**Kick-off: 20 m inspection arm**

Our robotics group needs a very long, very light multi-joint arm for its own experiments in looking inside damaged or closed buildings. It carries a small video camera where a crane or drone can't go. We will build two a year.

Needs:
- Nominal length 20 m from the first joint to the camera, within 2%.
- From a base on the floor, it goes up and over to a roof opening 14 m away and 8.5 m up, enters from above, and looks 45° to either side inside.
- 5 g of extra load at the tip besides the camera.
- People stand beneath it. Everything that moves weighs no more than 2 kg together, and may touch a person or a wall without harm.
- An operator steers it by gamepad from the camera picture. Any change of pose may take ten minutes.
- A latching stop button on the base takes the drive away. The arm must not fall when it is pressed.
- Two people carry the machine, so 35 kg at most in all. The base stands within 1.1 x 1.5 m.
- Use is indoors, in still air, in our test hall.

The hall gives 24 V DC, of which this machine may take 120 W; compressed air at 0.5 MPa on 8 mm tube; nitrogen, argon or helium from cylinders on 6 mm tube; a PC with USB; and a composite video monitor.

Cost matters moderately: a middle-priced research machine, with a body that we can afford to spoil in a trial.

The university workshop prints, turns, mills, saws, welds, laser-cuts, folds sheet and seals plastics. Outside suppliers offer castings, mouldings, composites, gears, circuit boards, motors, pneumatics and stock profiles.

# The design

**Twenty metres that nobody can hold up**

I start with the root joint. If the 2 kg allowance is spread evenly over 20 m, its moment at the root is 2 x 9.81 x 10 = 196 N m. A carbon-tube arm pulled by ropes on a 150 mm lever would need 1.3 kN in the root rope, and every tube would have to take that thrust. It would also be a poor thing to have over people's heads.

So the arm has to carry its own weight everywhere. Helium lifts about 1 g a litre, and the hall has it. I make the body a chain of helium-filled film balloons, and the joints then only steer. If the drive goes, a balanced arm stays up, which answers the stop button too.

**One sleeve, pinched into links**

A film tube pinched flat makes a hinge: the film folds along the weld. Each pinch turned 90° from the last gives pitch and yaw in turn, with no shafts or bearings. The middle 50 mm of each neck between balloons stays unwelded, so that all balloons fill from one port.

Link length is bounded from both sides. A 2 m last link looking 45° aside would sweep its tip 1.4 m across the opening; a 1 m link sweeps 0.7 m. Much shorter links leave no room for the drive, as shown below. I take 990 mm and twenty links.

The root link sets the diameter, because the air tubes of all the others run along it. Film, tapes and camera lead weigh 36.5 g, four muscles 4.8 g and 36 air tubes 21.6 g: 62.9 g together. The first joint's own two tubes, which run to the link's far end, add 1.2 g. At 300 mm diameter a link holds 63.6 litres, which lift 64.2 g. At 280 mm the lift falls to about 56 g, far more than the film saves, and the root would sink.

The film is metallised PET, 0.025 mm thick. At the relief valve's 2 kPa its hoop stress is 0.002 x 150 / 0.025 = 12 MPa, against roughly 100 MPa at which PET film yields. That sum leaves out the neck welds, which the gas tries to peel open; sample necks must be blown up until they burst. At the working 1.5 kPa the tube wrinkles at about π x 1,500 x 0.15³ / 2 = 8 N m, well over anything a joint delivers, so the links stay straight.

The shoulders rise to 100 mm at 75 mm from the hinge. Two neighbours then have some 70° between them, for 60° of travel.

**Bending a joint with a gram of muscle**

After its film, a link has 64.2 - 36.5 = 27.7 g of lift left. A geared servo would also need a shaft and two stiff brackets on film that gives way, and would hang a hard lump at every joint over people's heads, so it is out. A thin pneumatic muscle, 1.8 mm across, pulls 14 N at 0.3 MPa and weighs 1.2 g with its anchor and thread. Two of them oppose each other at each joint.

The ears of one neck stand in the plane in which the next joint bends, so a muscle starts at an ear, lies along the balloon and pulls a thread across the next neck to a tape eye. Full travel takes 165 mm. At 26% contraction that needs at least 635 mm of muscle; I use 800 mm so that some force remains at the end.

With the joint straight, 74 mm of contraction is used and the lever is 91 mm: 14 x (1 - 74/208) x 0.091 = 0.82 N m. At 30° toward the pulling muscle it is 0.53 N m, and at 60° only 0.16 N m.

These are small torques, so trim matters. One gram too much on every link puts 0.020 x 9.81 x 9.9 = 1.9 N m on the first joint. Links get lighter toward the tip as tubes drop out, so I bond rubber strips of 5.75 g under them and cut the last strip of each stack until the link floats level. The 5 g load alone would ask 0.97 N m of the first joint; one strip comes off the tip link to pay for it.

**Forty tubes and one thin lead**

Regulators on the arm would save tubes, but in a bought bank each weighs about 130 g, twice a link's lift. All forty stay on the base, in four banks of ten. Each muscle gets a 1.0 x 0.5 mm tube. The bundle passes each neck just outside an ear on the hinge line, where bending doesn't change its length, and foam bridges hold it on the balloons. The camera's three enamelled wires run inside it, and alone along the last link. They carry 12 V and the picture, and the camera has its own regulator to take up the lead's drop.

The controller board makes forty set points. Its 3 V reference keeps any of them from asking for more than 0.3 MPa. The stop button drops a valve that vents the air supply and clears the set points, so the muscles empty while the helium stays in.

**A gate for the first hinge**

At 60° up or down, the root shoulder swings about 55 mm behind the first hinge line. The gate's faces therefore stand 70 mm behind it, and a lower jaw reaches forward to clamp the sleeve's flat tail 4 mm behind the hinge. The first joint's muscles pull on eye bolts 75 mm above and below the axis, which gives that joint the same stroke as the others.

The frame is 30 mm slotted aluminium profile: sawn, drilled and tapped, with no welding jig to pay for at two a year. The same volume rules out tooling elsewhere. The jaws and port blocks are milled from flat bar, the deck is laser-cut plate, the control box is folded sheet, the filling spout is turned, and tapes, foam and rubber are cut flat. The balloons are bought film tube, welded at the necks. The deck sits beside the arm's path, so the valves don't lie under the first balloon.

The helium hose climbs to a clip on the right post, a little above the hinge, and hangs in a loop from there to the spout. Led straight up from the deck, it would hang over 0.4 m of itself, about 12 g, on link 1, which has no lift to spare. The loop leaves the link about half of that.

**Putting it together**

The floor frame comes first, then the gate with its lower jaw, then the deck with valves and control box. Each balloon gets its tapes and muscles before the necks are welded. The tail goes between the jaws and five M5 screws close them. Filling and trimming come last. To change the arm, I undo those five screws, the two threads at the eye bolts, the tubes, the camera lead and the helium hose.

**Check against the memo**

- Length: met. 20 x 990 mm plus pad and camera is 19.82 m, 0.9% under nominal, where 2% is allowed.
- Roof opening: not met in the worst poses. It is 16.1 m from the first hinge in a straight line, which leaves 3.7 m for going over. But the first joint stands near 45°, where its muscle is weak, at about 0.34 N m, and I estimate up to 0.5 N m in the worst poses. Not every pose near the ends of travel can be held. The root clamp and its eye bolts must tilt up 30°, so that the joint bends only 15° there and gives about 0.67 N m, halfway between its values at 0° and 30°; the gate has to be laid out afresh to clear the shoulder. As the 0.5 N m is an estimate, the worst poses must then be tried.
- Looking 45° aside: to be tested. The last joint has 60° each way. Camera, pad, foam ring and load, floated by lift at the link's middle, ask 0.012 x 9.81 x 0.495 = 0.06 N m against at least 0.16. The fold's own stiffness is not known.
- 5 g load: to be tested, in the same poses. Once trimmed for at the link's middle, it adds only 0.005 x 9.81 x 0.495 = 0.02 N m at a joint.
- Moving weight: met. 20 x 64.2 g = 1.28 kg with trim, about 1.5 kg counting the gas, of 2 kg allowed.
- Touch without harm: not met as drawn. The body is soft and light, and a 1 g foam ring stands 5 mm past the lens, as the hard 3 g camera would otherwise touch first. But a rough edge can hole the film. The last two links need a tougher film of the same weight, such as nylon, chosen by rubbing samples on a rough edge. A thicker one won't do, as balancing 12 g at the tip takes 24 g of the last link's 27.7 g of lift.
- Steering by gamepad: to be tested, as the joints have no sensors.
- Ten minutes: to be tested. Against air drag alone, even 0.16 N m turns the straight arm at 0.25° a second, or 120° in eight minutes.
- Stop without falling: not met as drawn. The trimmed links float, but with the joints limp the first link may still sink slowly under the spout and its end of the filling hose, and the 0.06 N m of camera, pad, ring and load tips the last two links down. The trim rubber, which turns a sloping link level when it all sits underneath, must be shared out afresh along and around the links until the arm floats in every pose with all joints limp.
- Mass and floor space: met. About 28 kg of 35, with the base's share estimated; 956 x 1,360 mm within 1,100 x 1,500.
- Hall supplies: met, with push-in fittings for 8 mm air and 6 mm helium tube, and sockets for 24 V, USB and video.
- Power: to be tested. By their ratings, 4 x 29 W for the banks and about 3.5 W for valve, camera and logic make 119.5 W, which leaves next to nothing. The draw with all forty regulators at work must be measured before release.
- Cost: not costed. The forty regulators will lead the bill. The arm needs a price of its own, as only that shows whether the group can afford to spoil it.

Some weak spots stay open. A draught of 0.2 m/s across the straight arm asks about 1.7 N m and will push it aside; I have to ask the robotics group how still the hall's air is. There are no joint sensors; muscle hysteresis is left to the operator's eye. If that fails in the steering trial, the joints need light angle sensors, and lift must be found for them. One per cent less helium costs 0.66 g a link, so each filling needs a new trim. On the floor, link 1's far ear would land at 22° down, but link 2, which can't pitch against it, touches first, at about 13° with the second joint straight and the links beyond raised. Link 1 also has no lift left for the filling spout and hose, so the first joint carries them until the rubber is shared out afresh.

The one I would test first is the neck. Flat film can't push back against a thread, so the shoulders must close up and bear on each other: 14 N at 1.5 kPa needs 93 cm² of contact. That may shift the hinge and shorten the lever, so the joint torques must be worked out again from the lever measured there.

**Weak at the root, thin at the nose**

The model that follows still lacks the changes to clamp, tip skin and trim that I ask for above. All three hold up its release: the clamp decides whether the arm gets to the roof, the others whether people may stand under it.

design.py (build123d, millimetres) builds the pieces and their assembly, and ends with product, the parts list, where each made piece names the folder of its shop programs. Its other words: bodies: what moves as one, the first standing still; joins: how the copies of a body hold; joints: a tree, each at 0 in the pose drawn; couples: gears, screws, belts and cables; cables: drawn only; order: each copy with the way it comes from, and how far; show: about six seconds of the product at work; yearly: how many are made in a year; spec: the ratings, loads, sizes and flows of such a product; drives: what moves each axis; tools: tool points with their payload. Part 1 of 2:

FILE: design.py
"""Twenty helium balloons, hinged at their welded necks and bent by forty thin pneumatic muscles."""

import functools
import math

from build123d import *


# ---------------------------------------------------------------- arm
LINK = 990  # hinge to hinge
RADIUS = 150
TRAVEL = 60  # each way from straight
POSE = [12, 48, 19, -24, -6, 10, 6, -58, 20, -39, -21, -26, 51, 58, -11, 52, 18, -10, -44, 49]  # odd joints pitch, + up; even joints yaw, + right
LINKS = len(POSE)

FILM = 0.025  # metallised PET with a heat-seal layer
SEAM = 5  # each balloon's half of a neck weld
SEAL_LAYER = 0.01  # on each face of a weld
EAR = 210  # half the length of a neck
PASSAGE_W, PASSAGE_H = 50, 2  # unwelded middle of a neck
SHOULDER = 230  # the film is round from here on
# Sections of a shoulder: x, half width, half height, half the flat at the ear, half the flat on top, fullness (2 is an ellipse), depth of the wrinkles
SEAM_ROW = (SEAM, EAR, FILM + SEAL_LAYER, FILM + SEAL_LAYER, PASSAGE_W / 2, 1, 0)
RAMP_ROW = (40, 194, 50, 10, 32, 1.45, 4)
KNEE_ROW = (75, 178, 100, 20, 39, 1.55, 3)  # the shoulders slope so as to clear each other
CREST_ROWS = [(98, 170, 120, 19, 36, 1.7, 2), (130, 161, 135, 18, 29, 1.85, 1), (175, 153, 146, 16, 20, 1.96, 0)]
END_BULGE = 1  # of the ramps at the two closed ends
WRINKLES = 3  # in each quarter of a shoulder
STEPS = 12  # spans in a quarter of a section
STRIP_ANGLE = 6  # half the arc from which a flat grows
RAMP_ANGLE = math.degrees(math.atan2(KNEE_ROW[2], KNEE_ROW[0] - SEAM))
EAR_ANGLE = math.degrees(math.atan2(EAR - KNEE_ROW[1], KNEE_ROW[0] - SEAM))
PORT_X, PORT_ANGLE, PORT_D = 270, -45, 3  # helium port in the root balloon, from +y toward +z
SPOUT_FLANGE, SPOUT_FLANGE_T, SPOUT_D, SPOUT_L = 24, 2, 6, 16  # the stem takes 8 x 6 tube
BARB_D, BARB_TIP, BARB_L, BARB_LAND = 6.8, 5.6, 4, 1

MUSCLE_D, MUSCLE_L, CONTRACTION, MUSCLE_N = 1.8, 800, 0.26, 14  # at 0.3 MPa
MUSCLE_BORE = 1.6
FERRULE, FERRULE_L, PLUG_L = 2.6, 10, 8
MUSCLE_SLOPE = 3.2  # from the ear down to the far shoulder
PULLS = {-60: (0, 46), -30: (31, 72), 0: (74, 91), 30: (123, 93), 60: (165, 54)}  # angle toward a muscle: how far it has shortened, its thread's lever
STROKE = PULLS[TRAVEL][0]  # 21% of the length
SPEED = 6  # degrees a second, as fast as a muscle fills through its tube
DRAG = 0.054  # of still air: N m for each (rad/s)^2 and each m^4 of swinging length

TAPE = 0.1  # adhesive PET tape
TAPE_CORNER, ADHESIVE = 2, 0.02
ANCHOR_X, ANCHOR_FOOT, ANCHOR_TONGUE, ANCHOR_W = 47, 40, 14, 18  # holds a muscle's inlet at the ear
EYE_X, EYE_H, EYE_W = 58, 4, 36  # loop on the next balloon, through which the thread is tied; it peels at 40 N
THREAD_X = 85  # where the thread leaves the shoulder
KEEPER_XS, KEEPER_ANGLE = (290, LINK - 290), 45
KEEPER_R, KEEPER_ARCH, KEEPER_T, LOOM_LIFT = 13, 9, 10, 5.5  # foam bridges over the loom of air tubes
TUBE_D, THREAD_D, LEAD_D = 1.0, 0.3, 0.6

TRIM_L, TRIM_W, TRIM_T, TRIM_GRAMS = 80, 20, 3, 5.75
LIFT_GRAMS = 64.2  # of one link: 63.6 litres of balloon gas, 97% helium
BARE_GRAMS, MUSCLE_GRAMS, TUBE_GRAMS, CAMERA_GRAMS = 36.5, 1.2, 0.6, 7  # film with eyes, keepers and camera lead; a muscle with its anchor, thread and branch; one polyethylene air tube along a link; camera with pad and guard

PAD_L, PAD_W, PAD_T, PAD_FRONT = 26, 52, 20, 6  # foam saddle over the tip seam
CAMERA_W, CAMERA_T, LENS_D, LENS_L = 12, 6, 8, 7
GUARD_D, GUARD_BORE, GUARD_L, GUARD_NOTCH = 28, 18, CAMERA_T + LENS_L + 5, 12  # foam ring round the camera, which touches before the lens does

# ---------------------------------------------------------------- base
BAR = 30  # 30 x 30 slotted profile, slot 8, core for M8
SLOT_W, SLOT_LIP, SLOT_ROOM, SLOT_DEPTH, CORE_D, CORE_TAP = 8.2, 2.2, 16.4, 9, 6.8, 20
HEAD_BORE = 13.5  # lets a frame screw's head past the slot's lips, to bear on the core
CAP_T, CAP_PEG = 3, 7
CLIP_ZS, CLIP_LIFT = (200, 440), 7  # on the right post, for the loom
HOSE_CLIP_Z = 586  # on the same post's outer side, for the helium hose
FOOT_D, FOOT_H = 28, 12
FRAME_W, RAIL_L, GATE_W, POST_L = 950, 1300, 480, 630
GATE_Y = 85  # behind the first hinge
RAIL_PAST = 30  # behind the posts
BAR_HEIGHTS = (240, 443, 495, 593)  # up the posts: tie, lower eye, root clamp, upper eye; the eyes give J1 the stroke of the other joints
POST_X = (GATE_W - BAR) / 2
CROSSBAR_L = GATE_W - 2 * BAR
FRAME_X = (FRAME_W - GATE_W) / 2
RAIL_XS = (-POST_X, POST_X, FRAME_W - GATE_W / 2 - BAR / 2)
RAIL_BACK = GATE_Y + RAIL_PAST
END_YS = (RAIL_BACK - RAIL_L - BAR / 2, RAIL_BACK + BAR / 2)
RAIL_Z, RAIL_TOP = FOOT_H + BAR / 2, FOOT_H + BAR
BAR_ZS = [RAIL_TOP + h for h in BAR_HEIGHTS]
FOOT_INSET = 90
CLEAR = {3: 3.4, 4: 4.5, 5: 5.5, 6: 6.6, 8: 9}
LEAD_IN = 0.4
EDGE_BREAK = 0.3  # on cut edges that a hand meets
PITCH = {3: 0.5, 4: 0.7, 5: 0.8, 6: 1, 8: 1.25}

JAW_T, JAW_FRONT, JAW_NOSE, LOWER_JAW_W, UPPER_JAW_W = 8, 4, 2, 100, 30  # root clamp
JAW_L = CROSSBAR_L - 2
CLAMP_HOLES = [(95 * k, JAW_FRONT + UPPER_JAW_W / 2) for k in range(-2, 3)]
JAW_HOLES = [(160 * k, GATE_Y) for k in range(-1, 2)]
JAW_TOP = BAR_ZS[2] + BAR / 2 + JAW_T
ROOT_Z = JAW_TOP + FILM
EYE_BOLT_REACH = 11

DECK_W, DECK_L, DECK_T, DECK_CORNER = 500, 1000, 6, 6
DECK_AT = ((RAIL_XS[1] + RAIL_XS[2]) / 2, -660, RAIL_TOP)
DECK_SCREWS = [(s * (DECK_W - BAR) / 2, 460 * k) for s in (-1, 1) for k in (-1, 0, 1)]
STATIONS, STATION_PITCH, BANK_W, BANK_H, BANK_RAIL, BANK_HOLES = 10, 15, 50, 82, 7.5, 206
BANKS_AT = [(-110, 360 - 240 * k) for k in range(4)]
FILTER_AT, FILTER_HOLES = (170, -420), [(38, -20), (38, 20)]
VALVE_AT, VALVE_HOLES, COIL_H = (170, -240), 44, 30
BLOCK_L, BLOCK_W, BLOCK_H, BLOCK_PITCH, BLOCK_HOLES = 110, 45, 25, 35, [(-17, -15), (17, 15)]
G18, G18_PITCH, G18_CORE, G18_DEPTH, G18_DRILLED, G18_MALE, GALLERY = 9.73, 0.907, 8.8, 8, 12, 6, 8  # G1/8 ports
AIR_BLOCK_AT, GAS_BLOCK_AT = (40, -250), (110, 380)
BOX_AT, BOX_W, BOX_L, BOX_H, SHEET, BEND_R, LID_FLANGE = (120, 60), 160, 220, 85, 2, 2, 20
LID_HOLES = [(x, s * (BOX_L / 2 + SHEET + LID_FLANGE / 2 + 2)) for x in (-55, 55) for s in (-1, 1)]
BOARD_W, BOARD_L, BOARD_T, BOARD_HOLE, STANDOFF_H = 130, 190, 1.6, 3.2, 10
BOARD_HOLES = [(x, y) for x in (-60, 60) for y in (-90, 0, 90)]
WALL_Z, LINE_YS = 50, [80 - 32 * n for n in range(6)]  # sockets in the left wall: camera, four banks, dump valve
PLUGS = {  # middles of the board's sockets
    **{name: (-44, y) for name, y in zip(("camera", "bank 1", "bank 2", "bank 3", "bank 4", "valve"), LINE_YS)},
    "power": (46, -80), "stop": (5, -84), "usb": (40, 30), "video": (45, 84),
}
PLUG_H, USB_H, STOP_PITCH = 14, 4, 3
STOP_LOOP = [(18, -74, 42), (30, -35, 48), (4, -8, 52), (-24, -32, 54), (-26, -72, 54), (-12, -86, 52)]  # the stop button's leads lie round it, long enough to set the lid down beside the box
FUSE_AT, FUSE_HOLE = (28, -64), 2.7
POWER_Y, USB_Y, VIDEO_Y, BUTTON_D, BUTTON_Y = -70, 52, 80, 22, -50
SOCKET_D, SOCKET_IN, SOCKET_OUT, LINE_PLUG_L = 12, 18, 10, 35  # M12 connectors of IEC 61076-2

STANDING = (Align.CENTER, Align.CENTER, Align.MIN)
HANGING = (Align.CENTER, Align.CENTER, Align.MAX)


def polar(r, angle):
    return r * math.cos(math.radians(angle)), r * math.sin(math.radians(angle))


# ---------------------------------------------------------------- balloons
FLIP = Location(Plane((LINK, 0, 0), x_dir=(-1, 0, 0), z_dir=(0, 1, 0)))  # root end to far end, turned 90 degrees
QUARTERS = ((1, 1), (-1, 1), (-1, -1), (1, -1))


def curve(points):
    """A spline through evenly spaced points."""
    start, end = [(18 * b - 11 * a - 9 * c + 2 * d) / 6 for a, b, c, d in (points[:4], points[:-5:-1])]
    return Edge.make_spline(points, [start, -end], parameters=list(range(len(points))), scale=False)


def band(x, wall):
    """The round section at x, in eight arcs."""
    cuts = [90 * q + a for q in range(5) for a in (STRIP_ANGLE, 90 - STRIP_ANGLE)][:9]
    return Wire([curve([Vector(x, *polar(RADIUS - wall, a + (b - a) * k / STEPS)) for k in range(STEPS + 1)]) for a, b in zip(cuts, cuts[1:])])


def quarter(row, wall=0.0, lean=1.0):
    """Points from the ear's flat to the top's flat; lean thickens the wall where the shoulder slopes."""
    x, wide, high, side, top, fullness, wrinkle = row
    wide, high = wide - wall, high - wall * lean
    side, points = min(side, high), []
    for k in range(STEPS + 1):
        c, s = polar(1, 90 * k / STEPS)
        r = (c**fullness + s**fullness) ** (-1 / fullness)
        wave = math.sin(math.pi * k / STEPS) * math.sin(2 * math.pi * WRINKLES * k / STEPS)
        points.append(Vector(x + wrinkle * wave, top + (wide - top) * r * c, side + (high - side) * r * s))
    return points


def section(points, gap=0.0, shift=0.0):
    """Four quarters and the flats between them; gap bows the top and bottom open, shift sets that bow back."""
    corners = [curve([Vector(p.X, sy * p.Y, sz * p.Z) for p in points[:: sy * sz]]) for sy, sz in QUARTERS]
    edges = []
    for k, corner in enumerate(corners):
        a, b = corner @ 1, corners[(k + 1) % 4] @ 0
        bow = Vector(shift, 0, math.copysign(gap, a.Z)) if k % 2 == 0 else Vector()
        edges += [corner, Edge.make_bezier(a, (a + b) / 2 + bow, b)]
    return Wire(edges)


def rim(outer, inner):
    return [Face.make_surface_from_curves(a, b) for a, b in zip(outer.edges(), inner.edges())]


def barrel(x0, x1):
    return [face for wall in (0, FILM) for face in Shell.make_loft([band(x0, wall), band(x1, wall)], ruled=True).faces()]


@functools.cache
def shoulder(gap):
    """Both faces of the film from a hinge line to the round part: flat seam, ramp, crest."""
    faces, mouths = [], []
    lean = 1 / math.cos(math.radians(RAMP_ANGLE))
    for wall in (0, FILM):
        mouth = section(quarter((0, *SEAM_ROW[1:]), wall), gap)
        seam = section(quarter(SEAM_ROW, wall), gap, gap / math.tan(math.radians(RAMP_ANGLE)))
        ramp, knee = section(quarter(RAMP_ROW, wall, lean), 0 if gap else END_BULGE), section(quarter(KNEE_ROW, wall, lean))
        crest = [section(quarter(row, wall, 1.1)) for row in CREST_ROWS]
        for sections in ([mouth, seam], [seam, ramp, knee], [knee, *crest, band(SHOULDER, wall)]):
            faces += Shell.make_loft(sections, ruled=len(sections) == 2).faces()
        mouths.append(mouth)
    return faces + rim(*mouths)


def balloon(root_gap, far_gap, port=False):
    film = Solid(Shell([*shoulder(root_gap), *barrel(SHOULDER, LINK - SHOULDER), *[FLIP * face for face in shoulder(far_gap)]]))
    with BuildPart() as part:
        add(film)
        for end, gap in ((Location(), root_gap), (FLIP, far_gap)):
            with BuildSketch(Plane(end * Plane.YZ.location)):  # heat-seal layers, melted together
                Rectangle(2 * EAR - FILM, 2 * SEAL_LAYER + FILM)
                if gap:
                    Rectangle(PASSAGE_W + 1, gap, mode=Mode.SUBTRACT)
            extrude(amount=SEAM - 1)
        if port:
            with Locations(on_barrel(PORT_X, PORT_ANGLE)):
                Cylinder(PORT_D / 2, 2, mode=Mode.SUBTRACT)
    return part.part


@functools.cache
def make_balloon():
    return balloon(PASSAGE_H, PASSAGE_H)


def make_root_balloon():
    return balloon(0, PASSAGE_H, port=True)


def make_tip_balloon():
    return balloon(PASSAGE_H, 0)


def on_barrel(x, angle):
    """A place on a balloon's round part: x along the link, z out of the film."""
    return Rot(angle - 90, 0, 0) * Pos(x, 0, RADIUS)


@functools.cache
def on_shoulder(x):
    """A place on top of the root shoulder: x away from the neck, z out of the film."""
    hits = [hit for face in shoulder(PASSAGE_H) for hit in face.find_intersection_points(Axis((x, 0, 0), (0, 0, 1)))]
    point, normal = max(hits, key=lambda hit: hit[0].Z)
    normal *= math.copysign(1, normal.Z)
    return Location(Plane(point, x_dir=(normal.Z, 0, -normal.X), z_dir=normal))


def make_root_tab():
    """The sleeve's flat tail, two layers welded together, which the root clamp grips."""
    with BuildPart() as part:
        with BuildSketch():
            Rectangle(2 * EAR, JAW_FRONT + UPPER_JAW_W, align=(Align.CENTER, Align.MIN))
            with Locations(*CLAMP_HOLES):
                Circle(CLEAR[5] / 2, mode=Mode.SUBTRACT)
        extrude(amount=2 * FILM)
    return part.part


def make_fill_spout():
    barb = SPOUT_L - BARB_L - BARB_LAND
    outline = [(PORT_D, 0), (SPOUT_FLANGE, 0), (SPOUT_FLANGE, SPOUT_FLANGE_T), (SPOUT_D, SPOUT_FLANGE_T), (SPOUT_D, barb), (BARB_D, barb), (BARB_D, barb + BARB_LAND), (BARB_TIP, SPOUT_L), (PORT_D, SPOUT_L)]
    with BuildPart() as part:
        with BuildSketch(Plane.XZ):
            Polygon(*[(d / 2, z) for d, z in outline], align=None)
        revolve(axis=Axis.Z)
    return part.part


# ---------------------------------------------------------------- folded strips, keeper and trim
def loop(height, half, foot):
    """Centre line and bend radii of a tape loop on two feet."""
    side = [(half, TAPE / 2), (half + foot, TAPE / 2)]
    return [*[(-x, z) for x, z in side[::-1]], (0, height), *side], [1, 1, 1]


ANCHOR_BEND = EAR_ANGLE - MUSCLE_SLOPE
ANCHOR_LINE = [(-ANCHOR_FOOT, TAPE / 2), (0, TAPE / 2), tuple(Vector(0, TAPE / 2) + Vector(*polar(ANCHOR_TONGUE, ANCHOR_BEND)))[:2]], [2]
EYE_LINE = loop(EYE_H + 2, 6, 16)
TRAY_LINE = [(s * (BOX_W - SHEET) / 2, z) for s, z in ((-1, BOX_H), (-1, SHEET / 2), (1, SHEET / 2), (1, BOX_H))], [BEND_R + SHEET / 2] * 2
LID_HALF = [(BOX_L / 2 + BEND_R + SHEET / 2, BOX_H + SHEET / 2), (BOX_L / 2 + BEND_R + SHEET / 2, SHEET / 2), (BOX_L / 2 + BEND_R + SHEET + LID_FLANGE, SHEET / 2)]
LID_LINE = [*[(-x, z) for x, z in LID_HALF[::-1]], *LID_HALF], [BEND_R + SHEET / 2] * 4


def strip(line, thickness, width, corner=TAPE_CORNER):
    """A strip of that width along y, folded to a centre line in x and z, with its four corners rounded."""
    points, radii = line
    with BuildPart() as part:
        with BuildSketch(Plane.XZ):
            with BuildLine():
                FilletPolyline(*points, radius=radii)
            trace(line_width=thickness)
        extrude(amount=width / 2, both=True)
        tips = [Vector(x, s * width / 2, z) for x, z in (points[0], points[-1]) for s in (-1, 1)]
        fillet([part.edges().sort_by_distance(tip)[0] for tip in tips], corner)
    return part.part


def make_muscle_anchor():
    return strip(ANCHOR_LINE, TAPE, ANCHOR_W)


def make_thread_eye():
    return strip(EYE_LINE, TAPE, EYE_W)


def make_tube_keeper():
    """Its feet follow the balloon's round."""
    with BuildPart() as part:
        with BuildSketch():
            Circle(KEEPER_R)
            SlotCenterToCenter(2 * LOOM_LIFT, KEEPER_ARCH, rotation=90, mode=Mode.SUBTRACT)
            with Locations((0, -RADIUS)):
                Circle(RADIUS, mode=Mode.SUBTRACT)
        extrude(amount=KEEPER_T)
    return part.part


def make_trim_strip():
    with BuildPart() as part:
        with BuildSketch():
            RectangleRounded(TRIM_L, TRIM_W, TAPE_CORNER)
        extrude(amount=TRIM_T)
    return part.part


# ---------------------------------------------------------------- muscle and camera
SHORT_L = round(MUSCLE_L * (1 - CONTRACTION))
END_L = MUSCLE_L - SHORT_L + 20


def make_muscle():
    """Inlet ferrule and the braided rubber tube at its shortest."""
    with BuildPart() as part:
        Box(FERRULE_L, FERRULE, FERRULE, align=(Align.MIN, Align.CENTER, Align.CENTER))
        with BuildSketch(Plane.YZ.offset(FERRULE_L)):
            Circle(MUSCLE_D / 2)
            Circle(MUSCLE_BORE / 2, mode=Mode.SUBTRACT)
        extrude(amount=SHORT_L)
    return part.part


def make_muscle_end():
    """The plug, and the length that the muscle gives up as it swells, drawn sliding."""
    with BuildPart() as part:
        with BuildSketch(Plane.YZ):
            Circle(MUSCLE_BORE / 2 - 0.05)
        extrude(amount=-END_L)
        with BuildSketch(Plane.YZ):
            Circle(FERRULE / 2)
        extrude(amount=PLUG_L)
    return part.part


def make_camera_pad():
    """The notch sits on the tip's two ramps; the slit takes the seam."""
    back = PAD_FRONT - PAD_L
    with BuildPart() as part:
        with BuildSketch():
            with Locations((PAD_FRONT - PAD_L / 2, 0)):
                RectangleRounded(PAD_L, PAD_W, 1)
            wide = (-back - SEAM) * math.tan(math.radians(RAMP_ANGLE)) + FILM + SEAL_LAYER
            Polygon((back, -wide), (-SEAM, -FILM - SEAL_LAYER), (-SEAM, FILM + SEAL_LAYER), (back, wide), align=None, mode=Mode.SUBTRACT)
            Rectangle(2 * SEAM, 2, align=(Align.MAX, Align.CENTER), mode=Mode.SUBTRACT)
        extrude(amount=PAD_T)
    return part.part


def make_camera_guard():
    """The notch at its foot lets the camera lead in."""
    with BuildPart() as part:
        with BuildSketch():
            Circle(GUARD_D / 2)
            Circle(GUARD_BORE / 2, mode=Mode.SUBTRACT)
        extrude(amount=GUARD_L)
        Box(GUARD_D, GUARD_NOTCH, CAMERA_T, align=(Align.MAX, Align.CENTER, Align.MIN), mode=Mode.SUBTRACT)
    return part.part


def make_camera():
    with BuildPart() as part:
        Box(CAMERA_W, CAMERA_W, CAMERA_T, align=STANDING)
        Cylinder(LENS_D / 2, CAMERA_T + LENS_L, align=STANDING)
        with Locations((0, 0, CAMERA_T + LENS_L)):
            Cone(1, LENS_D / 2 - 1, 1, align=HANGING, mode=Mode.SUBTRACT)
    return part.part


# ---------------------------------------------------------------- frame
SLOT_HALF = [(SLOT_W / 2, 0), (SLOT_W / 2, SLOT_LIP), (SLOT_ROOM / 2, SLOT_LIP), (SLOT_ROOM / 2, 5), (SLOT_ROOM / 2 - SLOT_DEPTH + 5, SLOT_DEPTH)]  # across, depth
END_RAIL_HOLES = [x - RAIL_XS[0] + BAR / 2 for x in RAIL_XS]


def profile():
    with BuildSketch() as sketch:
        RectangleRounded(BAR, BAR, 2)
        with PolarLocations(BAR / 2, 4):
            Polygon(*[(-d, w) for w, d in SLOT_HALF], *[(-d, -w) for w, d in SLOT_HALF[::-1]], align=None, mode=Mode.SUBTRACT)
        Circle(CORE_D / 2, mode=Mode.SUBTRACT)
    return sketch.sketch


def member(length, tapped=(), holes=()):
    """A length of profile along z, its core tapped M8 at the given ends, with counterbored M8 clearance holes from -x."""
    with BuildPart() as part:
        extrude(profile(), amount=length)
        for end in tapped:
            with Locations((0, 0, end)):
                Cylinder(8 / 2, 2 * CORE_TAP, mode=Mode.SUBTRACT)
        for z in holes:
            with Locations(Pos(-BAR / 2, 0, z) * Rot(0, -90, 0)):
                CounterBoreHole(CLEAR[8] / 2, HEAD_BORE / 2, SLOT_DEPTH, depth=BAR)
                Cone(HEAD_BORE / 2 - EDGE_BREAK, HEAD_BORE / 2 + EDGE_BREAK, 2 * EDGE_BREAK, align=HANGING, mode=Mode.SUBTRACT)
    return part.part


MEMBERS = {  # length, tapped ends, cross holes
    "Long rail": (RAIL_L, (0, RAIL_L), (RAIL_PAST,)),
    "End rail": (FRAME_W, (), END_RAIL_HOLES),
    "Post": (POST_L, (0,), BAR_HEIGHTS),
    "Crossbar": (CROSSBAR_L, (0, CROSSBAR_L), ()),
}


def make_long_rail():
    return member(*MEMBERS["Long rail"])


def make_end_rail():
    return member(*MEMBERS["End rail"])


def make_post():
    return member(*MEMBERS["Post"])


def make_crossbar():
    return member(*MEMBERS["Crossbar"])


def make_lower_jaw():
    with BuildPart() as part:
        with Locations((0, JAW_FRONT, 0)):
            Box(JAW_L, LOWER_JAW_W, JAW_T, align=(Align.CENTER, Align.MIN, Align.MAX))
        fillet(part.edges().group_by(Axis.Z)[-1].sort_by(Axis.Y)[0], JAW_NOSE)  # the film folds over this edge
        with Locations(*CLAMP_HOLES):
            CounterSinkHole(5 / 2, 5 / 2 + LEAD_IN, counter_sink_angle=90)
        with Locations(*JAW_HOLES):
            CounterSinkHole(CLEAR[6] / 2, CLEAR[6] / 2 + LEAD_IN, counter_sink_angle=90)
    return part.part


def make_upper_jaw():
    with BuildPart() as part:
        with Locations((0, JAW_FRONT, 0)):
            Box(JAW_L, UPPER_JAW_W, JAW_T, align=(Align.CENTER, Align.MIN, Align.MIN))
        fillet(part.edges().group_by(Axis.Z)[0].sort_by(Axis.Y)[0], JAW_NOSE)
        with Locations(*[Pos(p) * Rot(180, 0, 0) for p in CLAMP_HOLES]):
            CounterSinkHole(CLEAR[5] / 2, CLEAR[5] / 2 + LEAD_IN, counter_sink_angle=90)
    return part.part


# ---------------------------------------------------------------- deck, port block and control box
def spread(at, holes):
    return [(at[0] + x, at[1] + y) for x, y in holes]


def pair(distance):
    return [(0, -distance / 2), (0, distance / 2)]


SHORT_SCREWS = [*[p for at in BANKS_AT for p in spread(at, pair(BANK_HOLES))], *spread(FILTER_AT, FILTER_HOLES), *spread(BOX_AT, LID_HOLES)]
LONG_SCREWS = [*spread(AIR_BLOCK_AT, BLOCK_HOLES), *spread(GAS_BLOCK_AT, BLOCK_HOLES), *spread(VALVE_AT, pair(VALVE_HOLES))]
DECK_TAPS = {4: SHORT_SCREWS + LONG_SCREWS, 3: spread(BOX_AT, BOARD_HOLES)}
TOP_PORTS = [Pos(0, BLOCK_PITCH * k, BLOCK_H) for k in (-1, 0, 1)]
END_PORTS = [Pos(0, s * BLOCK_L / 2, BLOCK_H / 2) * Rot(-90 * s, 0, 0) for s in (-1, 1)]


def make_deck():
    with BuildPart() as part:
        with BuildSketch():
            RectangleRounded(DECK_W, DECK_L, DECK_CORNER)
        extrude(amount=DECK_T)
        with Locations(*DECK_SCREWS):
            Hole(CLEAR[6] / 2)
        for size, places in DECK_TAPS.items():
            with Locations(*places):
                Hole(size / 2)
        chamfer(part.edges().filter_by(Plane.XY), EDGE_BREAK)
    return part.part


def make_port_block():
    """Five G1/8 ports on one gallery: one block shares out the air, another gathers the helium valves."""
    with BuildPart() as part:
        Box(BLOCK_W, BLOCK_L, BLOCK_H, align=STANDING)
        with Locations(END_PORTS[0]):
            Cylinder(GALLERY / 2, BLOCK_L, align=HANGING, mode=Mode.SUBTRACT)
        with Locations(*TOP_PORTS, *END_PORTS):
            Cylinder(G18_CORE / 2, G18_DRILLED, align=HANGING, mode=Mode.SUBTRACT)
            Cylinder(G18 / 2, G18_DEPTH, align=HANGING, mode=Mode.SUBTRACT)
            Cone(G18_CORE / 2, G18 / 2 + LEAD_IN, (G18 - G18_CORE) / 2 + LEAD_IN, align=HANGING, mode=Mode.SUBTRACT)
        with Locations(*BLOCK_HOLES):
            Hole(CLEAR[4] / 2)
    return part.part


def on_wall(side, y):
    """A place on the outside of the tray's left (-1) or right (1) wall, z outward."""
    return Pos(side * BOX_W / 2, y, WALL_Z) * Rot(0, 90 * side, 0)


def make_tray():
    with BuildPart() as part:
        add(strip(TRAY_LINE, SHEET, BOX_L))
        with Locations(*BOARD_HOLES):
            Cylinder(CLEAR[3] / 2, 2 * SHEET, mode=Mode.SUBTRACT)
        with Locations(*[on_wall(-1, y) for y in LINE_YS], *[on_wall(1, y) for y in (POWER_Y, USB_Y, VIDEO_Y)]):
            Cylinder((SOCKET_D + 0.4) / 2, 2 * SHEET, mode=Mode.SUBTRACT)
    return part.part


def make_lid():
    """Lies along x; it is turned a quarter to close the tray's top and ends."""
    with BuildPart() as part:
        add(strip(LID_LINE, SHEET, BOX_W))
        with Locations(*[(y, x) for x, y in LID_HOLES]):
            Cylinder(CLEAR[4] / 2, 2 * SHEET, mode=Mode.SUBTRACT)
        with Locations((BUTTON_Y, 0, BOX_H)):
            Cylinder((BUTTON_D + 0.3) / 2, 2 * SHEET, mode=Mode.SUBTRACT)  # 22.3 cut-out of IEC 60947-5-1
    return part.part


def make_controller_board():
    with BuildPart() as part:
        with BuildSketch():
            Rectangle(BOARD_W, BOARD_L)
            with Locations(*BOARD_HOLES):
                Circle(BOARD_HOLE / 2, mode=Mode.SUBTRACT)
            with Locations(FUSE_AT):
                Circle(FUSE_HOLE / 2, mode=Mode.SUBTRACT)
        extrude(amount=BOARD_T)
    return part.part


# ---------------------------------------------------------------- bought parts
def turned(*steps, bore=0.0):
    """A stack along z of (across, from, to); a negative size is a hexagon across flats."""
    with BuildPart() as part:
        for across, z0, z1 in steps:
            with BuildSketch(Plane.XY.offset(z0)):
                if across > 0:
                    Circle(across / 2)
                else:
                    RegularPolygon(-across / 2, 6, major_radius=False)
            extrude(amount=z1 - z0)
        if bore:
            Hole(bore / 2)
    return part.part


def make_cap_screw(d, length):
    head, key = {4: (7, 3), 5: (8.5, 4), 6: (10, 5), 8: (13, 6)}[d]
    with BuildPart() as part:
        add(turned((d, -length, 0), (head, 0, d)))
        ends = part.edges().sort_by(Axis.Z)
        chamfer([ends[0], ends[-1]], d / 10)
        with BuildSketch(Plane.XY.offset(d)):
            RegularPolygon(key / 2, 6, major_radius=False)
        extrude(amount=-0.55 * d, mode=Mode.SUBTRACT)
    return part.part


def make_board_screw():
    with BuildPart() as part:
        add(turned((3, -6, 0), (5.6, 0, 2.4)))
        fillet(part.edges().sort_by(Axis.Z)[-1], 1.2)
        with Locations((0, 0, 2.4)):
            Box(3, 0.7, 1.4, align=HANGING, mode=Mode.SUBTRACT)
            Box(0.7, 3, 1.4, align=HANGING, mode=Mode.SUBTRACT)
    return part.part


def make_standoff():
    with BuildPart() as part:
        add(turned((3, -6, 0), (-5.5, 0, STANDOFF_H)))
        with Locations((0, 0, STANDOFF_H)):
            Cylinder(3 / 2, 7, align=HANGING, mode=Mode.SUBTRACT)
    return part.part


def make_slot_nut():
    """Lies along y under the slot's lips; z = 0 is the profile's face."""
    half = [(3.9, -0.5), (3.9, -SLOT_LIP), (7.8, -SLOT_LIP), (7.8, -4.6), (4.6, -7.8)]
    with BuildPart() as part:
        with BuildSketch(Plane.XZ):
            Polygon(*half[::-1], *[(-x, z) for x, z in half], align=None)
        extrude(amount=10, both=True)
        Hole(6 / 2)
    return part.part


def make_eye_bolt():
    with BuildPart() as part:
        add(turned((6, -8, 0), (14, 0, 3), (5, 3, 6)))
        with Locations((0, 0, EYE_BOLT_REACH)):
            Torus(5.5, 1.8, rotation=(90, 0, 0))
    return part.part


def make_end_cap():
    with BuildPart() as part:
        with BuildSketch():
            RectangleRounded(BAR, BAR, 2)
        extrude(amount=CAP_T)
        fillet(part.edges().group_by(Axis.Z)[-1], 1.5)
        Cylinder((CORE_D + 0.06) / 2, CAP_PEG, align=HANGING)
    return part.part


def make_loom_clip():
    with BuildPart() as part:
        Box(20, 20, 2, align=STANDING)
        with Locations(Pos(0, 0, CLIP_LIFT) * Rot(90, 0, 0)):
            Cylinder(6, 8)
            Cylinder(4, 8, mode=Mode.SUBTRACT)
    return part.part


def make_foot():
    with BuildPart() as part:
        Cone(23.5 / 2, FOOT_D / 2, FOOT_H, align=HANGING)
    return part.part


BANK_L = STATIONS * STATION_PITCH
STATION_YS = [STATION_PITCH * (k - (STATIONS - 1) / 2) for k in range(STATIONS)]
BANK_OUTLET, BANK_PORT_Z, BANK_END, BANK_STUB = 32, 36, 20, 7


def make_regulator_bank():
    """Ten regulators between a supply block and a plug block, on a 35 mm top-hat rail."""
    with BuildPart() as part:
        Box(35, BANK_HOLES + 16, BANK_RAIL, align=STANDING)
        with Locations((0, 0, SHEET)):
            Box(24, BANK_HOLES + 16, BANK_RAIL, align=STANDING, mode=Mode.SUBTRACT)
        with Locations(*pair(BANK_HOLES)):
            Hole(CLEAR[4] / 2)
        with Locations(*[(0, y, BANK_RAIL) for y in STATION_YS]):
            Box(BANK_W, STATION_PITCH - 1, BANK_H, align=STANDING)
        with Locations((0, 0, BANK_RAIL)):
            Box(BANK_W - 6, BANK_L + 2 * BANK_END, 50, align=STANDING)
        with Locations(*[Pos(-BANK_W / 2, y, BANK_OUTLET) * Rot(0, -90, 0) for y in STATION_YS]):
            Cylinder(4.5, BANK_STUB, align=STANDING)  # 4 mm push-in outlet with a reducer
        with Locations(*[(0, y, BANK_RAIL + BANK_H) for y in STATION_YS]):
            Cylinder(4, 3, align=STANDING)
        with Locations(*[Pos(BANK_W / 2 - 3, y, BANK_PORT_Z) * Rot(0, 90, 0) for _, y in pair(BANK_L + BANK_END)]):
            Cylinder(7, BANK_STUB + 3, align=STANDING)  # 8 mm push-in inlet, and the keyed 14-way socket
    return part.part


FILTER_PORT_Z, FILTER_REACH = 110, 32


def make_filter():
    """Filter and pressure regulator on its bracket, with 8 mm push-in ports along y."""
    with BuildPart() as part:
        with Locations((35, 0, 0)):
            Box(24, 56, SHEET, align=STANDING)
        with Locations((24, 0, 0)):
            Box(2, 56, FILTER_PORT_Z + 15, align=STANDING)
        with Locations((1, 0, FILTER_PORT_Z)):
            Box(44, 40, 30)
            Cylinder(7, 2 * FILTER_REACH, rotation=(90, 0, 0))
        add(turned((8, 28, 40), (30, 40, FILTER_PORT_Z), (28, FILTER_PORT_Z, FILTER_PORT_Z + 55)))
        with Locations(Pos(-20, 0, FILTER_PORT_Z) * Rot(0, -90, 0)):
            Cylinder(18, 16, align=STANDING)
        with Locations(*FILTER_HOLES):
            Cylinder(CLEAR[4] / 2, 2 * SHEET, mode=Mode.SUBTRACT)
    return part.part


VALVE_REACH = 38


def make_dump_valve():
    with BuildPart() as part:
        Box(26, 56, BLOCK_H, align=STANDING)
        with Locations((0, 0, BLOCK_H)):
            Box(22, 28, COIL_H, align=STANDING)
        with Locations(Pos(0, 0, BLOCK_H / 2)):
            Cylinder(7, 2 * VALVE_REACH, rotation=(90, 0, 0))
            Cylinder(6, 34, rotation=(0, 90, 0), align=STANDING)  # exhaust silencer
        with Locations(*pair(VALVE_HOLES)):
            Hole(CLEAR[4] / 2)
    return part.part


FITTING_L, COCK_L, HOSE_D = 20, 42, 8


def make_fitting():
    with BuildPart() as part:
        add(turned((G18, -G18_MALE, 0), (-14, 0, 8), (13, 8, FITTING_L), bore=HOSE_D - 2))
        with Locations((0, 0, FITTING_L)):
            Cylinder(HOSE_D / 2, FITTING_L - 5, align=HANGING, mode=Mode.SUBTRACT)
    return part.part


def make_cock():
    with BuildPart() as part:
        add(turned((G18, -G18_MALE, 0), (-14, 0, 28), (11, 28, COCK_L), bore=4))
        with Locations(Pos(0, 6, 15) * Rot(-90, 0, 0)):
            Cylinder(4, 7, align=STANDING)
        with Locations((0, 15, 15)):
            Box(22, 5, 6)
    return part.part


def make_relief_valve():
    return turned((G18, -G18_MALE, 0), (-14, 0, 7), (16, 7, 24), (10, 24, 28))


def make_gauge():
    with BuildPart() as part:
        add(turned((G18, -G18_MALE, 0), (-14, 0, 8), (10, 8, 22)))
        with Locations((0, 0, 40)):
            Cylinder(20, 22, rotation=(0, 90, 0))
    return part.part


def make_line_socket():
    with BuildPart() as part:
        add(turned((10, -SOCKET_IN, -10), (SOCKET_D, -10, 0), (16, 0, SOCKET_OUT)))
        with Locations((0, 0, SOCKET_OUT)):
            Cylinder(SOCKET_D / 2, 8, align=HANGING, mode=Mode.SUBTRACT)
    return part.part


def make_line_plug():
    return turned((SOCKET_D, -7, 0), (15, 0, 12), (12, 12, 27), (9, 27, LINE_PLUG_L))


def make_power_socket():
    with BuildPart() as part:
        add(turned((10, -SOCKET_IN, -10), (SOCKET_D, -10, 0), (16, 0, 3), (SOCKET_D, 3, 13)))
        with Locations((0, 0, 13)):
            Cylinder(4.2, 9, align=HANGING, mode=Mode.SUBTRACT)
    return part.part


def make_socket(mouth):
    with BuildPart() as part:
        add(turned((10, -SOCKET_IN, -10), (SOCKET_D, -10, 0), (16, 0, 3)))
        with Locations((0, 0, 3)):
            Box(*mouth, 8, align=HANGING, mode=Mode.SUBTRACT)
    return part.part


def make_stop_button():
    with BuildPart() as part:
        add(turned((20, -42, -14), (BUTTON_D, -14, 0), (29, 0, 8), (20, 8, 18), (40, 18, 30)))
        fillet(part.edges().sort_by(Axis.Z)[-1], 7)
    return part.part


def make_nut(d, flats, height):
    return turned((-flats, 0, height), bore=d)


# ---------------------------------------------------------------- places on the arm
def link_places():
    """Each link's place: x along it from its hinge, y along that hinge."""
    place, places = Pos(0, 0, ROOT_Z) * Rot(0, 0, -90), []
    for k, angle in enumerate(POSE):
        places.append(place := place * Rot(0, -angle, 0))
        place *= Pos(LINK, 0, 0) * Rot(90 if k % 2 else -90, 0, 0)
    return places


PLACES = link_places()
TIP = PLACES[-1] * Pos(LINK, 0, 0)
LINK_NAMES = [f"link {k + 1}" for k in range(LINKS)]
BALLOONS = ["Root balloon-1", *[f"Balloon-{k}" for k in range(1, LINKS - 1)], "Tip balloon-1"]
ANCHOR = Pos(ANCHOR_X, EAR - (ANCHOR_X - SEAM) * math.tan(math.radians(EAR_ANGLE)), 0) * Rot(0, 0, -EAR_ANGLE) * Rot(-90, 0, 0) * Pos(0, 0, ADHESIVE)
INLET = ANCHOR * Pos(0, 0, TAPE / 2) * Rot(0, -ANCHOR_BEND, 0) * Pos(2, 0, (TAPE + FERRULE) / 2)
EYE = on_shoulder(EYE_X)


class Muscle:
    """The muscle that bends joint k (from 0) toward side 1 or -1. It lies on the link before the joint; the first two lie on link 1 and pull on the frame."""

    def __init__(self, k, side):
        self.joint, self.side, self.link = k, side, max(k - 1, 0)
        self.name = f"muscle {k + 1} " + (("up", "down"), ("right", "left"))[k % 2][side < 0]
        self.ear = side if k % 2 or k == 0 else -side
        self.side_place = PLACES[self.link] * Rot(0 if self.ear > 0 else 180, 0, 0) * (Location() if k else FLIP)
        self.inlet = self.side_place * INLET
        self.pull = STROKE * (TRAVEL + side * POSE[k]) / (2 * TRAVEL)
        self.end = self.inlet * Pos(FERRULE_L + MUSCLE_L - self.pull, 0, 0)
        self.eye = PLACES[k] * Rot(0 if side > 0 else 180, 0, 0) * EYE if k else EYE_BOLTS[side < 0]


def tubes(k):
    """How many air tubes cross joint k (from 0)."""
    return sum(m.link >= k for m in MUSCLES)


def link_grams(k):
    """Without trim; the twenty come to 990 g."""
    return BARE_GRAMS + MUSCLE_GRAMS * sum(m.link == k for m in MUSCLES) + TUBE_GRAMS * tubes(k + 1) + CAMERA_GRAMS * (k == LINKS - 1)


# The outermost strip of each stack is cut short, or an offcut added, when the arm is set up, until the link floats level; all are drawn whole
def trim_counts():
    """Strips under each link, from the tip inward, so that what lies beyond each joint weighs what it lifts."""
    counts, lift, moment = [], 0, 0
    for k in reversed(range(LINKS)):
        moment += lift
        lift += LIFT_GRAMS - link_grams(k)
        counts.insert(0, max(round((lift + moment / 2) / TRIM_GRAMS), 0))
        lift -= counts[0] * TRIM_GRAMS
    return counts


EYE_BOLTS = [Pos(0, GATE_Y - BAR / 2, z) * Rot(90, 0, 0) for z in (BAR_ZS[3], BAR_ZS[1])]
MUSCLES = [Muscle(k, side) for k in range(LINKS) for side in (1, -1)]
HANDS = [-1 if k % 2 else 1 for k in range(LINKS)]  # the ear, +y or -y, at which the loom comes on to each link
KEEPERS = [(k, PLACES[k] * on_barrel(x, 90 - HANDS[k] * KEEPER_ANGLE)) for k in range(LINKS) for x in KEEPER_XS]
TRIMS = [(k, PLACES[k] * on_barrel(LINK / 2, 0 if k % 2 else -90) * Pos(0, 0, TRIM_T * n), n) for k, count in enumerate(trim_counts()) for n in range(count)]
SPOUT = PLACES[0] * on_barrel(PORT_X, PORT_ANGLE)
PAD = TIP * Pos(ADHESIVE, 0, 0)
CAMERA = PAD * Pos(PAD_FRONT, 0, 0) * Rot(0, 90, 0)

# ---------------------------------------------------------------- places on the base
DECK = Pos(DECK_AT) * Pos(0, 0, DECK_T)
BOX = DECK * Pos(BOX_AT)
BOARD = BOX * Pos(0, 0, SHEET + STANDOFF_H)
BANKS = [DECK * Pos(at) for at in BANKS_AT]
FILTER, VALVE, AIR_BLOCK, GAS_BLOCK = [DECK * Pos(at) for at in (FILTER_AT, VALVE_AT, AIR_BLOCK_AT, GAS_BLOCK_AT)]
AIR_PORTS = [AIR_BLOCK * port for port in (*END_PORTS, *TOP_PORTS)]
COCKS = [GAS_BLOCK * END_PORTS[0], GAS_BLOCK * TOP_PORTS[0] * Rot(0, 0, -90)]  # filling, drawing out the air
GAS_OUT = GAS_BLOCK * END_PORTS[1]
BUTTON = BOX * Pos(0, BUTTON_Y, BOX_H + SHEET)
POWER, USB, VIDEO = [BOX * on_wall(1, y) for y in (POWER_Y, USB_Y, VIDEO_Y)]
LINES = [BOX * on_wall(-1, y) for y in LINE_YS]
BEHIND = Pos(0, 0, -SHEET) * Rot(180, 0, 0)  # a nut on the back of a panel
END_RAILS = [Pos(-GATE_W / 2, y, RAIL_Z) * Rot(0, 90, 0) * Rot(0, 0, 90 * s) for y, s in zip(END_YS, (1, -1))]
POSTS = [Pos(s * POST_X, GATE_Y, RAIL_TOP) * Rot(0, 0, 90 + 90 * s) for s in (-1, 1)]
CAPS = [
    *[(f"End rail-{n}", place * end) for n, place in enumerate(END_RAILS, 1) for end in (Rot(180, 0, 0), Pos(0, 0, FRAME_W))],
    *[(f"Post-{n}", place * Pos(0, 0, POST_L)) for n, place in enumerate(POSTS, 1)],
]
CLIPS = [Pos(POST_X, GATE_Y - BAR / 2, z) * Rot(90, 0, 0) for z in CLIP_ZS]
HOSE_CLIP = Pos(GATE_W / 2, GATE_Y, HOSE_CLIP_Z) * Rot(0, 90, 0) * Rot(0, 0, 90)
FRAME_SCREWS = [
    *[Pos(x, y + s * BAR / 2, RAIL_Z) * Rot(-90 * s, 0, 0) for y, s in zip(END_YS, (-1, 1)) for x in RAIL_XS],
    *[Pos(s * GATE_W / 2, GATE_Y, z) * Rot(0, 90 * s, 0) for s in (-1, 1) for z in BAR_ZS],
    *[Pos(s * POST_X, GATE_Y, FOOT_H) * Rot(180, 0, 0) for s in (-1, 1)],
]
SLOT_NUTS = [
    *[Pos(DECK_AT) * Pos(p) for p in DECK_SCREWS],
    *[Pos(x, y, JAW_TOP - JAW_T) * Rot(0, 0, 90) for x, y in JAW_HOLES],
    *[place * Rot(0, 0, 90) for place in EYE_BOLTS],
]
FEET = [Pos(x, y, FOOT_H) for x in RAIL_XS for y in (END_YS[0] + FOOT_INSET, END_YS[1] - FOOT_INSET)]

if __name__ == "__main__":
    balloon_, muscle, muscle_end = make_balloon(), make_muscle(), make_muscle_end()
    anchor, eye, keeper, trim = make_muscle_anchor(), make_thread_eye(), make_tube_keeper(), make_trim_strip()
    long_rail, end_rail, post, crossbar, foot, slot_nut, eye_bolt = make_long_rail(), make_end_rail(), make_post(), make_crossbar(), make_foot(), make_slot_nut(), make_eye_bolt()
    bank, block, fitting, cock, standoff, board_screw = make_regulator_bank(), make_port_block(), make_fitting(), make_cock(), make_standoff(), make_board_screw()
    m8x35, m6x14, m6x16, m5x16, m4x8, m4x30 = [make_cap_screw(*size) for size in ((8, 35), (6, 14), (6, 16), (5, 16), (4, 8), (4, 30))]
    socket_nut, line_socket, line_plug, end_cap, clip = make_nut(SOCKET_D, 18, 6), make_line_socket(), make_line_plug(), make_end_cap(), make_loom_clip()
    assembly = Compound(children=[
        *[Pos(x, RAIL_BACK, RAIL_Z) * Rot(90, 0, 0) * Rot(0, 0, 90) * long_rail for x in RAIL_XS],  # Long rail
        *[place * end_rail for place in END_RAILS],  # End rail
        *[place * post for place in POSTS],  # Post
        *[Pos(-CROSSBAR_L / 2, GATE_Y, z) * Rot(0, 90, 0) * crossbar for z in BAR_ZS],  # Crossbar
        *[place * Pos(0, 0, -SLOT_DEPTH) * m8x35 for place in FRAME_SCREWS],  # Frame screw
        *[place * end_cap for _, place in CAPS],  # End cap
        *[place * clip for place in (*CLIPS, HOSE_CLIP)],  # Loom clip
        *[place * foot for place in FEET],  # Foot
        *[place * slot_nut for place in SLOT_NUTS],  # Slot nut
        *[place * eye_bolt for place in EYE_BOLTS],  # Eye bolt
        Pos(0, 0, JAW_TOP) * make_lower_jaw(),  # Lower jaw-1
        *[Pos(x, y, JAW_TOP) * m6x16 for x, y in JAW_HOLES],  # Jaw screw
        Pos(0, 0, JAW_TOP) * make_root_tab(),  # Root tab-1
        Pos(0, 0, JAW_TOP + 2 * FILM) * make_upper_jaw(),  # Upper jaw-1
        *[Pos(x, y, JAW_TOP + 2 * FILM + JAW_T) * m5x16 for x, y in CLAMP_HOLES],  # Clamp screw
        Pos(DECK_AT) * make_deck(),  # Deck-1
        *[DECK * Pos(p) * m6x14 for p in DECK_SCREWS],  # Deck screw
        *[place * bank for place in BANKS],  # Regulator bank
        FILTER * make_filter(),  # Air filter-1
        VALVE * make_dump_valve(),  # Dump valve-1
        *[place * block for place in (AIR_BLOCK, GAS_BLOCK)],  # Port block
        *[place * fitting for place in (*AIR_PORTS, GAS_OUT)],  # Hose fitting
        *[place * cock for place in COCKS],  # Helium cock
        GAS_BLOCK * TOP_PORTS[1] * make_gauge(),  # Pressure gauge-1
        GAS_BLOCK * TOP_PORTS[2] * make_relief_valve(),  # Relief valve-1
        *[DECK * Pos(*p, SHEET) * m4x8 for p in SHORT_SCREWS],  # Short screw
        *[DECK * Pos(*p, BLOCK_H) * m4x30 for p in LONG_SCREWS],  # Long screw
        BOX * make_tray(),  # Tray-1
        *[BOX * Pos(*p, SHEET) * standoff for p in BOARD_HOLES],  # Standoff
        BOARD * make_controller_board(),  # Controller board-1
        *[BOARD * Pos(*p, BOARD_T) * board_screw for p in BOARD_HOLES],  # Board screw
        *[place * line_socket for place in LINES],  # Line socket
        *[place * Pos(0, 0, SOCKET_OUT) * line_plug for place in LINES],  # Line plug
        POWER * make_power_socket(),  # Power socket-1
        USB * make_socket((3, 8.6)),  # USB socket-1
        VIDEO * make_socket((6, 6)),  # Video socket-1
        *[place * BEHIND * socket_nut for place in (*LINES, POWER, USB, VIDEO)],  # Socket nut
        BOX * Rot(0, 0, 90) * make_lid(),  # Lid-1
        BUTTON * make_stop_button(),  # Stop button-1
        BUTTON * BEHIND * make_nut(BUTTON_D, 27, 6),  # Button nut-1
        PLACES[0] * make_root_balloon(),  # Root balloon-1
        *[place * balloon_ for place in PLACES[1:-1]],  # Balloon
        PLACES[-1] * make_tip_balloon(),  # Tip balloon-1
        SPOUT * make_fill_spout(),  # Fill spout-1
        *[m.side_place * ANCHOR * anchor for m in MUSCLES],  # Muscle anchor
        *[m.inlet * muscle for m in MUSCLES],  # Muscle
        *[m.end * muscle_end for m in MUSCLES],  # Muscle end
        *[m.eye * eye for m in MUSCLES[2:]],  # Thread eye
        *[place * Pos(-KEEPER_T / 2, 0, 0) * Plane.YZ.location * keeper for _, place in KEEPERS],  # Tube keeper
        *[place * trim for _, place, _ in TRIMS],  # Trim strip
        PAD * Pos(0, 0, -PAD_T / 2) * make_camera_pad(),  # Camera pad-1
        CAMERA * make_camera(),  # Camera-1
        CAMERA * make_camera_guard(),  # Camera guard-1
    ])


# ---------------------------------------------------------------- product
def copies(name, first, last=None):
    return [f"{name}-{n}" for n in range(first, (last or first) + 1)]


def at(place, *point):
    return list((place * Pos(*point)).position)


def way(place, *direction):
    return list(((place * Pos(*direction)).position - place.position).normalized())


def made(material, finish, **more):
    return {"material": material, "finish": finish, **more}


def bought(name, finish, grams, **more):
    return {"bought": name, "finish": finish, "grams": grams, **more}


def thread(male, d, pitch, z0, z1):
    return {"male": male, "d": d, "pitch": pitch, "from": [0, 0, z0], "to": [0, 0, z1]}


def tapped(place, d, pitch, depth):
    return {"male": False, "d": d, "pitch": pitch, "from": at(place, 0, 0, 0), "to": at(place, 0, 0, -depth)}


PORT_THREAD = [thread(True, G18, G18_PITCH, 0, -G18_MALE)]
MUSCLE_NAME = f"thin McKibben muscle {MUSCLE_D} x {MUSCLE_L}, pneumatic actuator, 14 N and 26% at 0.3 MPa"
# The film is bought metallised, not plated, and takes its shape from its neck welds and the gas
FILM_PIECE = made("PET", "chrome", flexible=True, set=True)
TAPE_PIECE = made("PET", "silver", flexible=True)
PROFILE_PIECE = made("aluminium 6063-T6", "aluminium")
PIECES = {
    "Root balloon": FILM_PIECE, "Balloon": FILM_PIECE, "Tip balloon": FILM_PIECE,
    "Root tab": made("PET", "chrome", flexible=True),
    "Fill spout": made("PET", "white plastic"),
    "Muscle anchor": TAPE_PIECE, "Thread eye": TAPE_PIECE,
    "Tube keeper": made("foam", "light grey plastic"),
    "Trim strip": made("rubber", "black rubber"),
    "Camera pad": made("foam", "white plastic"),
    "Camera guard": made("foam", "white plastic"),
    "Long rail": PROFILE_PIECE, "End rail": PROFILE_PIECE, "Post": PROFILE_PIECE, "Crossbar": PROFILE_PIECE,
    "Lower jaw": made("aluminium 6061-T6", "aluminium"),
    "Upper jaw": made("aluminium 6061-T6", "aluminium"),
    "Deck": made("aluminium 5052-H32", "aluminium"),
    "Port block": made("aluminium 6061-T6", "aluminium", threads=[tapped(port, G18, G18_PITCH, G18_DEPTH) for port in (*TOP_PORTS, *END_PORTS)]),
    "Tray": made("aluminium 5052-H32", "aluminium"),
    "Lid": made("aluminium 5052-H32", "aluminium"),
    "Controller board": made("FR4", "green plastic"),
}
PIECES = {name: {"folder": name.lower().replace(" ", "_"), **piece} for name, piece in PIECES.items()} | {
    "Muscle": bought(MUSCLE_NAME, "white plastic", 0.6, material="rubber"),
    "Muscle end": bought(MUSCLE_NAME, "white plastic", 0.25, material="rubber"),
    "Camera": bought("CMOS camera module 12 x 12 with its own regulator, 5 to 16 V, 0.4 W, composite video", "black plastic", 3),
    "Regulator bank": bought("manifold of ten electro-pneumatic regulators, 24 V 29 W, 0 to 5 V for 0 to 0.5 MPa", "light grey plastic", 1300),
    "Air filter": bought("filter regulator with gauge and bracket, 8 mm push-in, set to 0.5 MPa", "light grey plastic", 260),
    "Dump valve": bought("3/2 solenoid valve, normally closed and venting, 24 V 2.4 W, 8 mm push-in", "dark grey plastic", 130),
    "Hose fitting": bought("push-in fitting G1/8 for 8 mm tube, with seal", "nickel", 12, threads=PORT_THREAD),
    "Helium cock": bought("miniature ball cock G1/8, 6 mm push-in, with seal", "nickel", 35, threads=PORT_THREAD),
    "Pressure gauge": bought("capsule gauge 0 to 4 kPa, G1/8, with seal", "steel", 70, threads=PORT_THREAD),
    "Relief valve": bought("relief valve 2 kPa, G1/8, with seal", "brass", 25, threads=PORT_THREAD),
    "Stop button": bought("latching emergency stop button 22 mm, 24 V 8 A, normally closed", "#c0281e plastic", 45, threads=[thread(True, BUTTON_D, 1, 0, -14)]),
    "Button nut": bought("panel nut M22 x 1", "black plastic", 3, threads=[thread(False, BUTTON_D, 1, 0, 6)]),
    "USB socket": bought("USB panel socket M12 with lead", "black plastic", 12, threads=[thread(True, SOCKET_D, 1, 0, -10)]),
    "Video socket": bought("video panel socket M12, 75 ohm", "nickel", 10, threads=[thread(True, SOCKET_D, 1, 0, -10)]),
    # The camera's and the valve's connectors have fewer ways and codings of their own, so that they can't be swapped
    "Line socket": bought("M12 panel socket, 17 ways of 1.5 A, with leads", "nickel", 16, threads=[thread(True, SOCKET_D, 1, 0, -10), thread(False, SOCKET_D, 1, SOCKET_OUT, 2)]),
    "Line plug": bought("M12 plug, 17 ways of 1.5 A, moulded on its cable", "black plastic", 14, threads=[thread(True, SOCKET_D, 1, 0, -7)]),
    "Power socket": bought("M12 panel socket, T-coded, 24 V 12 A supply inlet", "nickel", 16, threads=[thread(True, SOCKET_D, 1, 0, -10)]),
    "End cap": bought("end cap 30 x 30 with ribbed peg", "black plastic", 3),

    "Loom clip": bought("self-adhesive clip for an 8 mm bundle", "white plastic", 1),
    "Standoff": bought("spacer M3 x 10, male and female", "brass", 2, threads=[thread(True, 3, PITCH[3], 0, -6), thread(False, 3, PITCH[3], STANDOFF_H, STANDOFF_H - 7)]),
    "Slot nut": bought("slot nut M6 for slot 8", "zinc steel", 12, threads=[thread(False, 6, PITCH[6], -0.5, -7.8)]),
    "Eye bolt": bought("eye bolt M6 x 8 with collar", "zinc steel", 9, threads=[thread(True, 6, PITCH[6], 0, -8)]),
    "Socket nut": {"bought": "ISO4035 M12x1"},
    "Foot": {"bought": "FOOT 28x12"},
    "Frame screw": {"bought": "ISO4762 M8x35"},
    "Jaw screw": {"bought": "ISO4762 M6x16"},
    "Deck screw": {"bought": "ISO4762 M6x14"},
    "Clamp screw": {"bought": "ISO4762 M5x16"},
    "Short screw": {"bought": "ISO4762 M4x8"},
    "Long screw": {"bought": "ISO4762 M4x30"},
    "Board screw": {"bought": "ISO7045 M3x6"},
}

# What is bonded to the arm, in the order of fitting: link, copy, what it is bonded to, its place
BONDED = [
    (0, "Fill spout-1", BALLOONS[0], SPOUT),
    *[(m.link, f"Muscle anchor-{n}", BALLOONS[m.link], m.side_place * ANCHOR) for n, m in enumerate(MUSCLES, 1)],
    *[(m.joint, f"Thread eye-{n}", BALLOONS[m.joint], m.eye) for n, m in enumerate(MUSCLES[2:], 1)],
    *[(k, f"Tube keeper-{n}", BALLOONS[k], place) for n, (k, place) in enumerate(KEEPERS, 1)],
    *[(k, f"Trim strip-{n}", f"Trim strip-{n - 1}" if layer else BALLOONS[k], place) for n, (k, place, layer) in enumerate(TRIMS, 1)],
    (LINKS - 1, "Camera pad-1", BALLOONS[-1], CAMERA),
    (LINKS - 1, "Camera-1", "Camera pad-1", CAMERA),
    (LINKS - 1, "Camera guard-1", "Camera pad-1", CAMERA),
]
BODIES = {"base": ["Deck-1"]}
for k, name in enumerate(LINK_NAMES):
    BODIES[name] = [BALLOONS[k], *[copy for link, copy, _, _ in BONDED if link == k], *[f"Muscle-{n}" for n, m in enumerate(MUSCLES, 1) if m.link == k]]
BODIES |= {m.name: [f"Muscle end-{n}"] for n, m in enumerate(MUSCLES, 1)}

JOINS = [
    *[[a, b, "weld"] for a, b in zip(["Root tab-1", *BALLOONS], BALLOONS)],
    *[[copy, base, "glue"] for _, copy, base, _ in BONDED],  # the metallised outside takes no weld
    *[[f"Muscle-{n}", f"Muscle anchor-{n}", "glue"] for n in range(1, len(MUSCLES) + 1)],
    *[[f"Foot-{n}", f"Long rail-{(n + 1) // 2}", "glue"] for n in range(1, len(FEET) + 1)],
    *[[copy, "Post-2", "glue"] for copy in copies("Loom clip", 1, len(CLIPS) + 1)],
    *[[f"End cap-{n}", member_, "press"] for n, (member_, _) in enumerate(CAPS, 1)],
]
# With the base on the floor, link 1's far ear lands at 22 degrees down; the rest of that joint's range needs a raised base
JOINTS = [
    *[{"name": f"J{k + 1}", "type": "hinge", "on": ["base", *LINK_NAMES][k], "moves": LINK_NAMES[k], "at": at(place, 0, 0, 0), "axis": way(place, 0, -1, 0),
       "range": [-TRAVEL - POSE[k], TRAVEL - POSE[k]], "flexes": BALLOONS[k]} for k, place in enumerate(PLACES)],
    *[{"name": m.name, "type": "slide", "on": LINK_NAMES[m.link], "moves": m.name, "at": at(m.inlet, FERRULE_L + SHORT_L, 0, 0), "axis": way(m.inlet, -1, 0, 0),
       "range": [-m.pull, STROKE - m.pull]} for m in MUSCLES],
]
COUPLES = [{"follows": m.name, "drive": f"J{m.joint + 1}", "ratio": m.side * STROKE / (2 * TRAVEL), "cable": True} for m in MUSCLES]


def torque(angle):
    """N m toward a muscle, whose force falls to nothing at full contraction: 0.82 with the joint straight, 0.16 at the end of travel."""
    pull, lever = PULLS[angle]
    return round(MUSCLE_N * (1 - pull / MUSCLE_L / CONTRACTION) * lever / 1000, 2)


def speed(k):
    """Degrees a second: the air holds back the long lengths, so J1 makes 0.5."""
    length = (LINKS - k) * LINK / 1000
    return round(min(SPEED, math.degrees(math.sqrt(RATED / DRAG) / length**2)), 1)


RATED, PEAK = torque(30), torque(-30)
# Afloat and trimmed, with the payload, the arm asks J1 for 0.2 N m when straight and about 0.5 in the worst poses; the other joints for less
DRIVES = [{"joint": f"J{k + 1}", "by": [f"Muscle-{2 * k + 1}", f"Muscle end-{2 * k + 1}"], "rated": RATED, "peak": PEAK, "speed": speed(k)} for k in range(LINKS)]


def point(body, place, position, direction):
    return [body, at(place, *position), way(place, *direction)]


def cable(d, finish, *through):
    return {"d": d, "finish": finish, "through": list(through)}
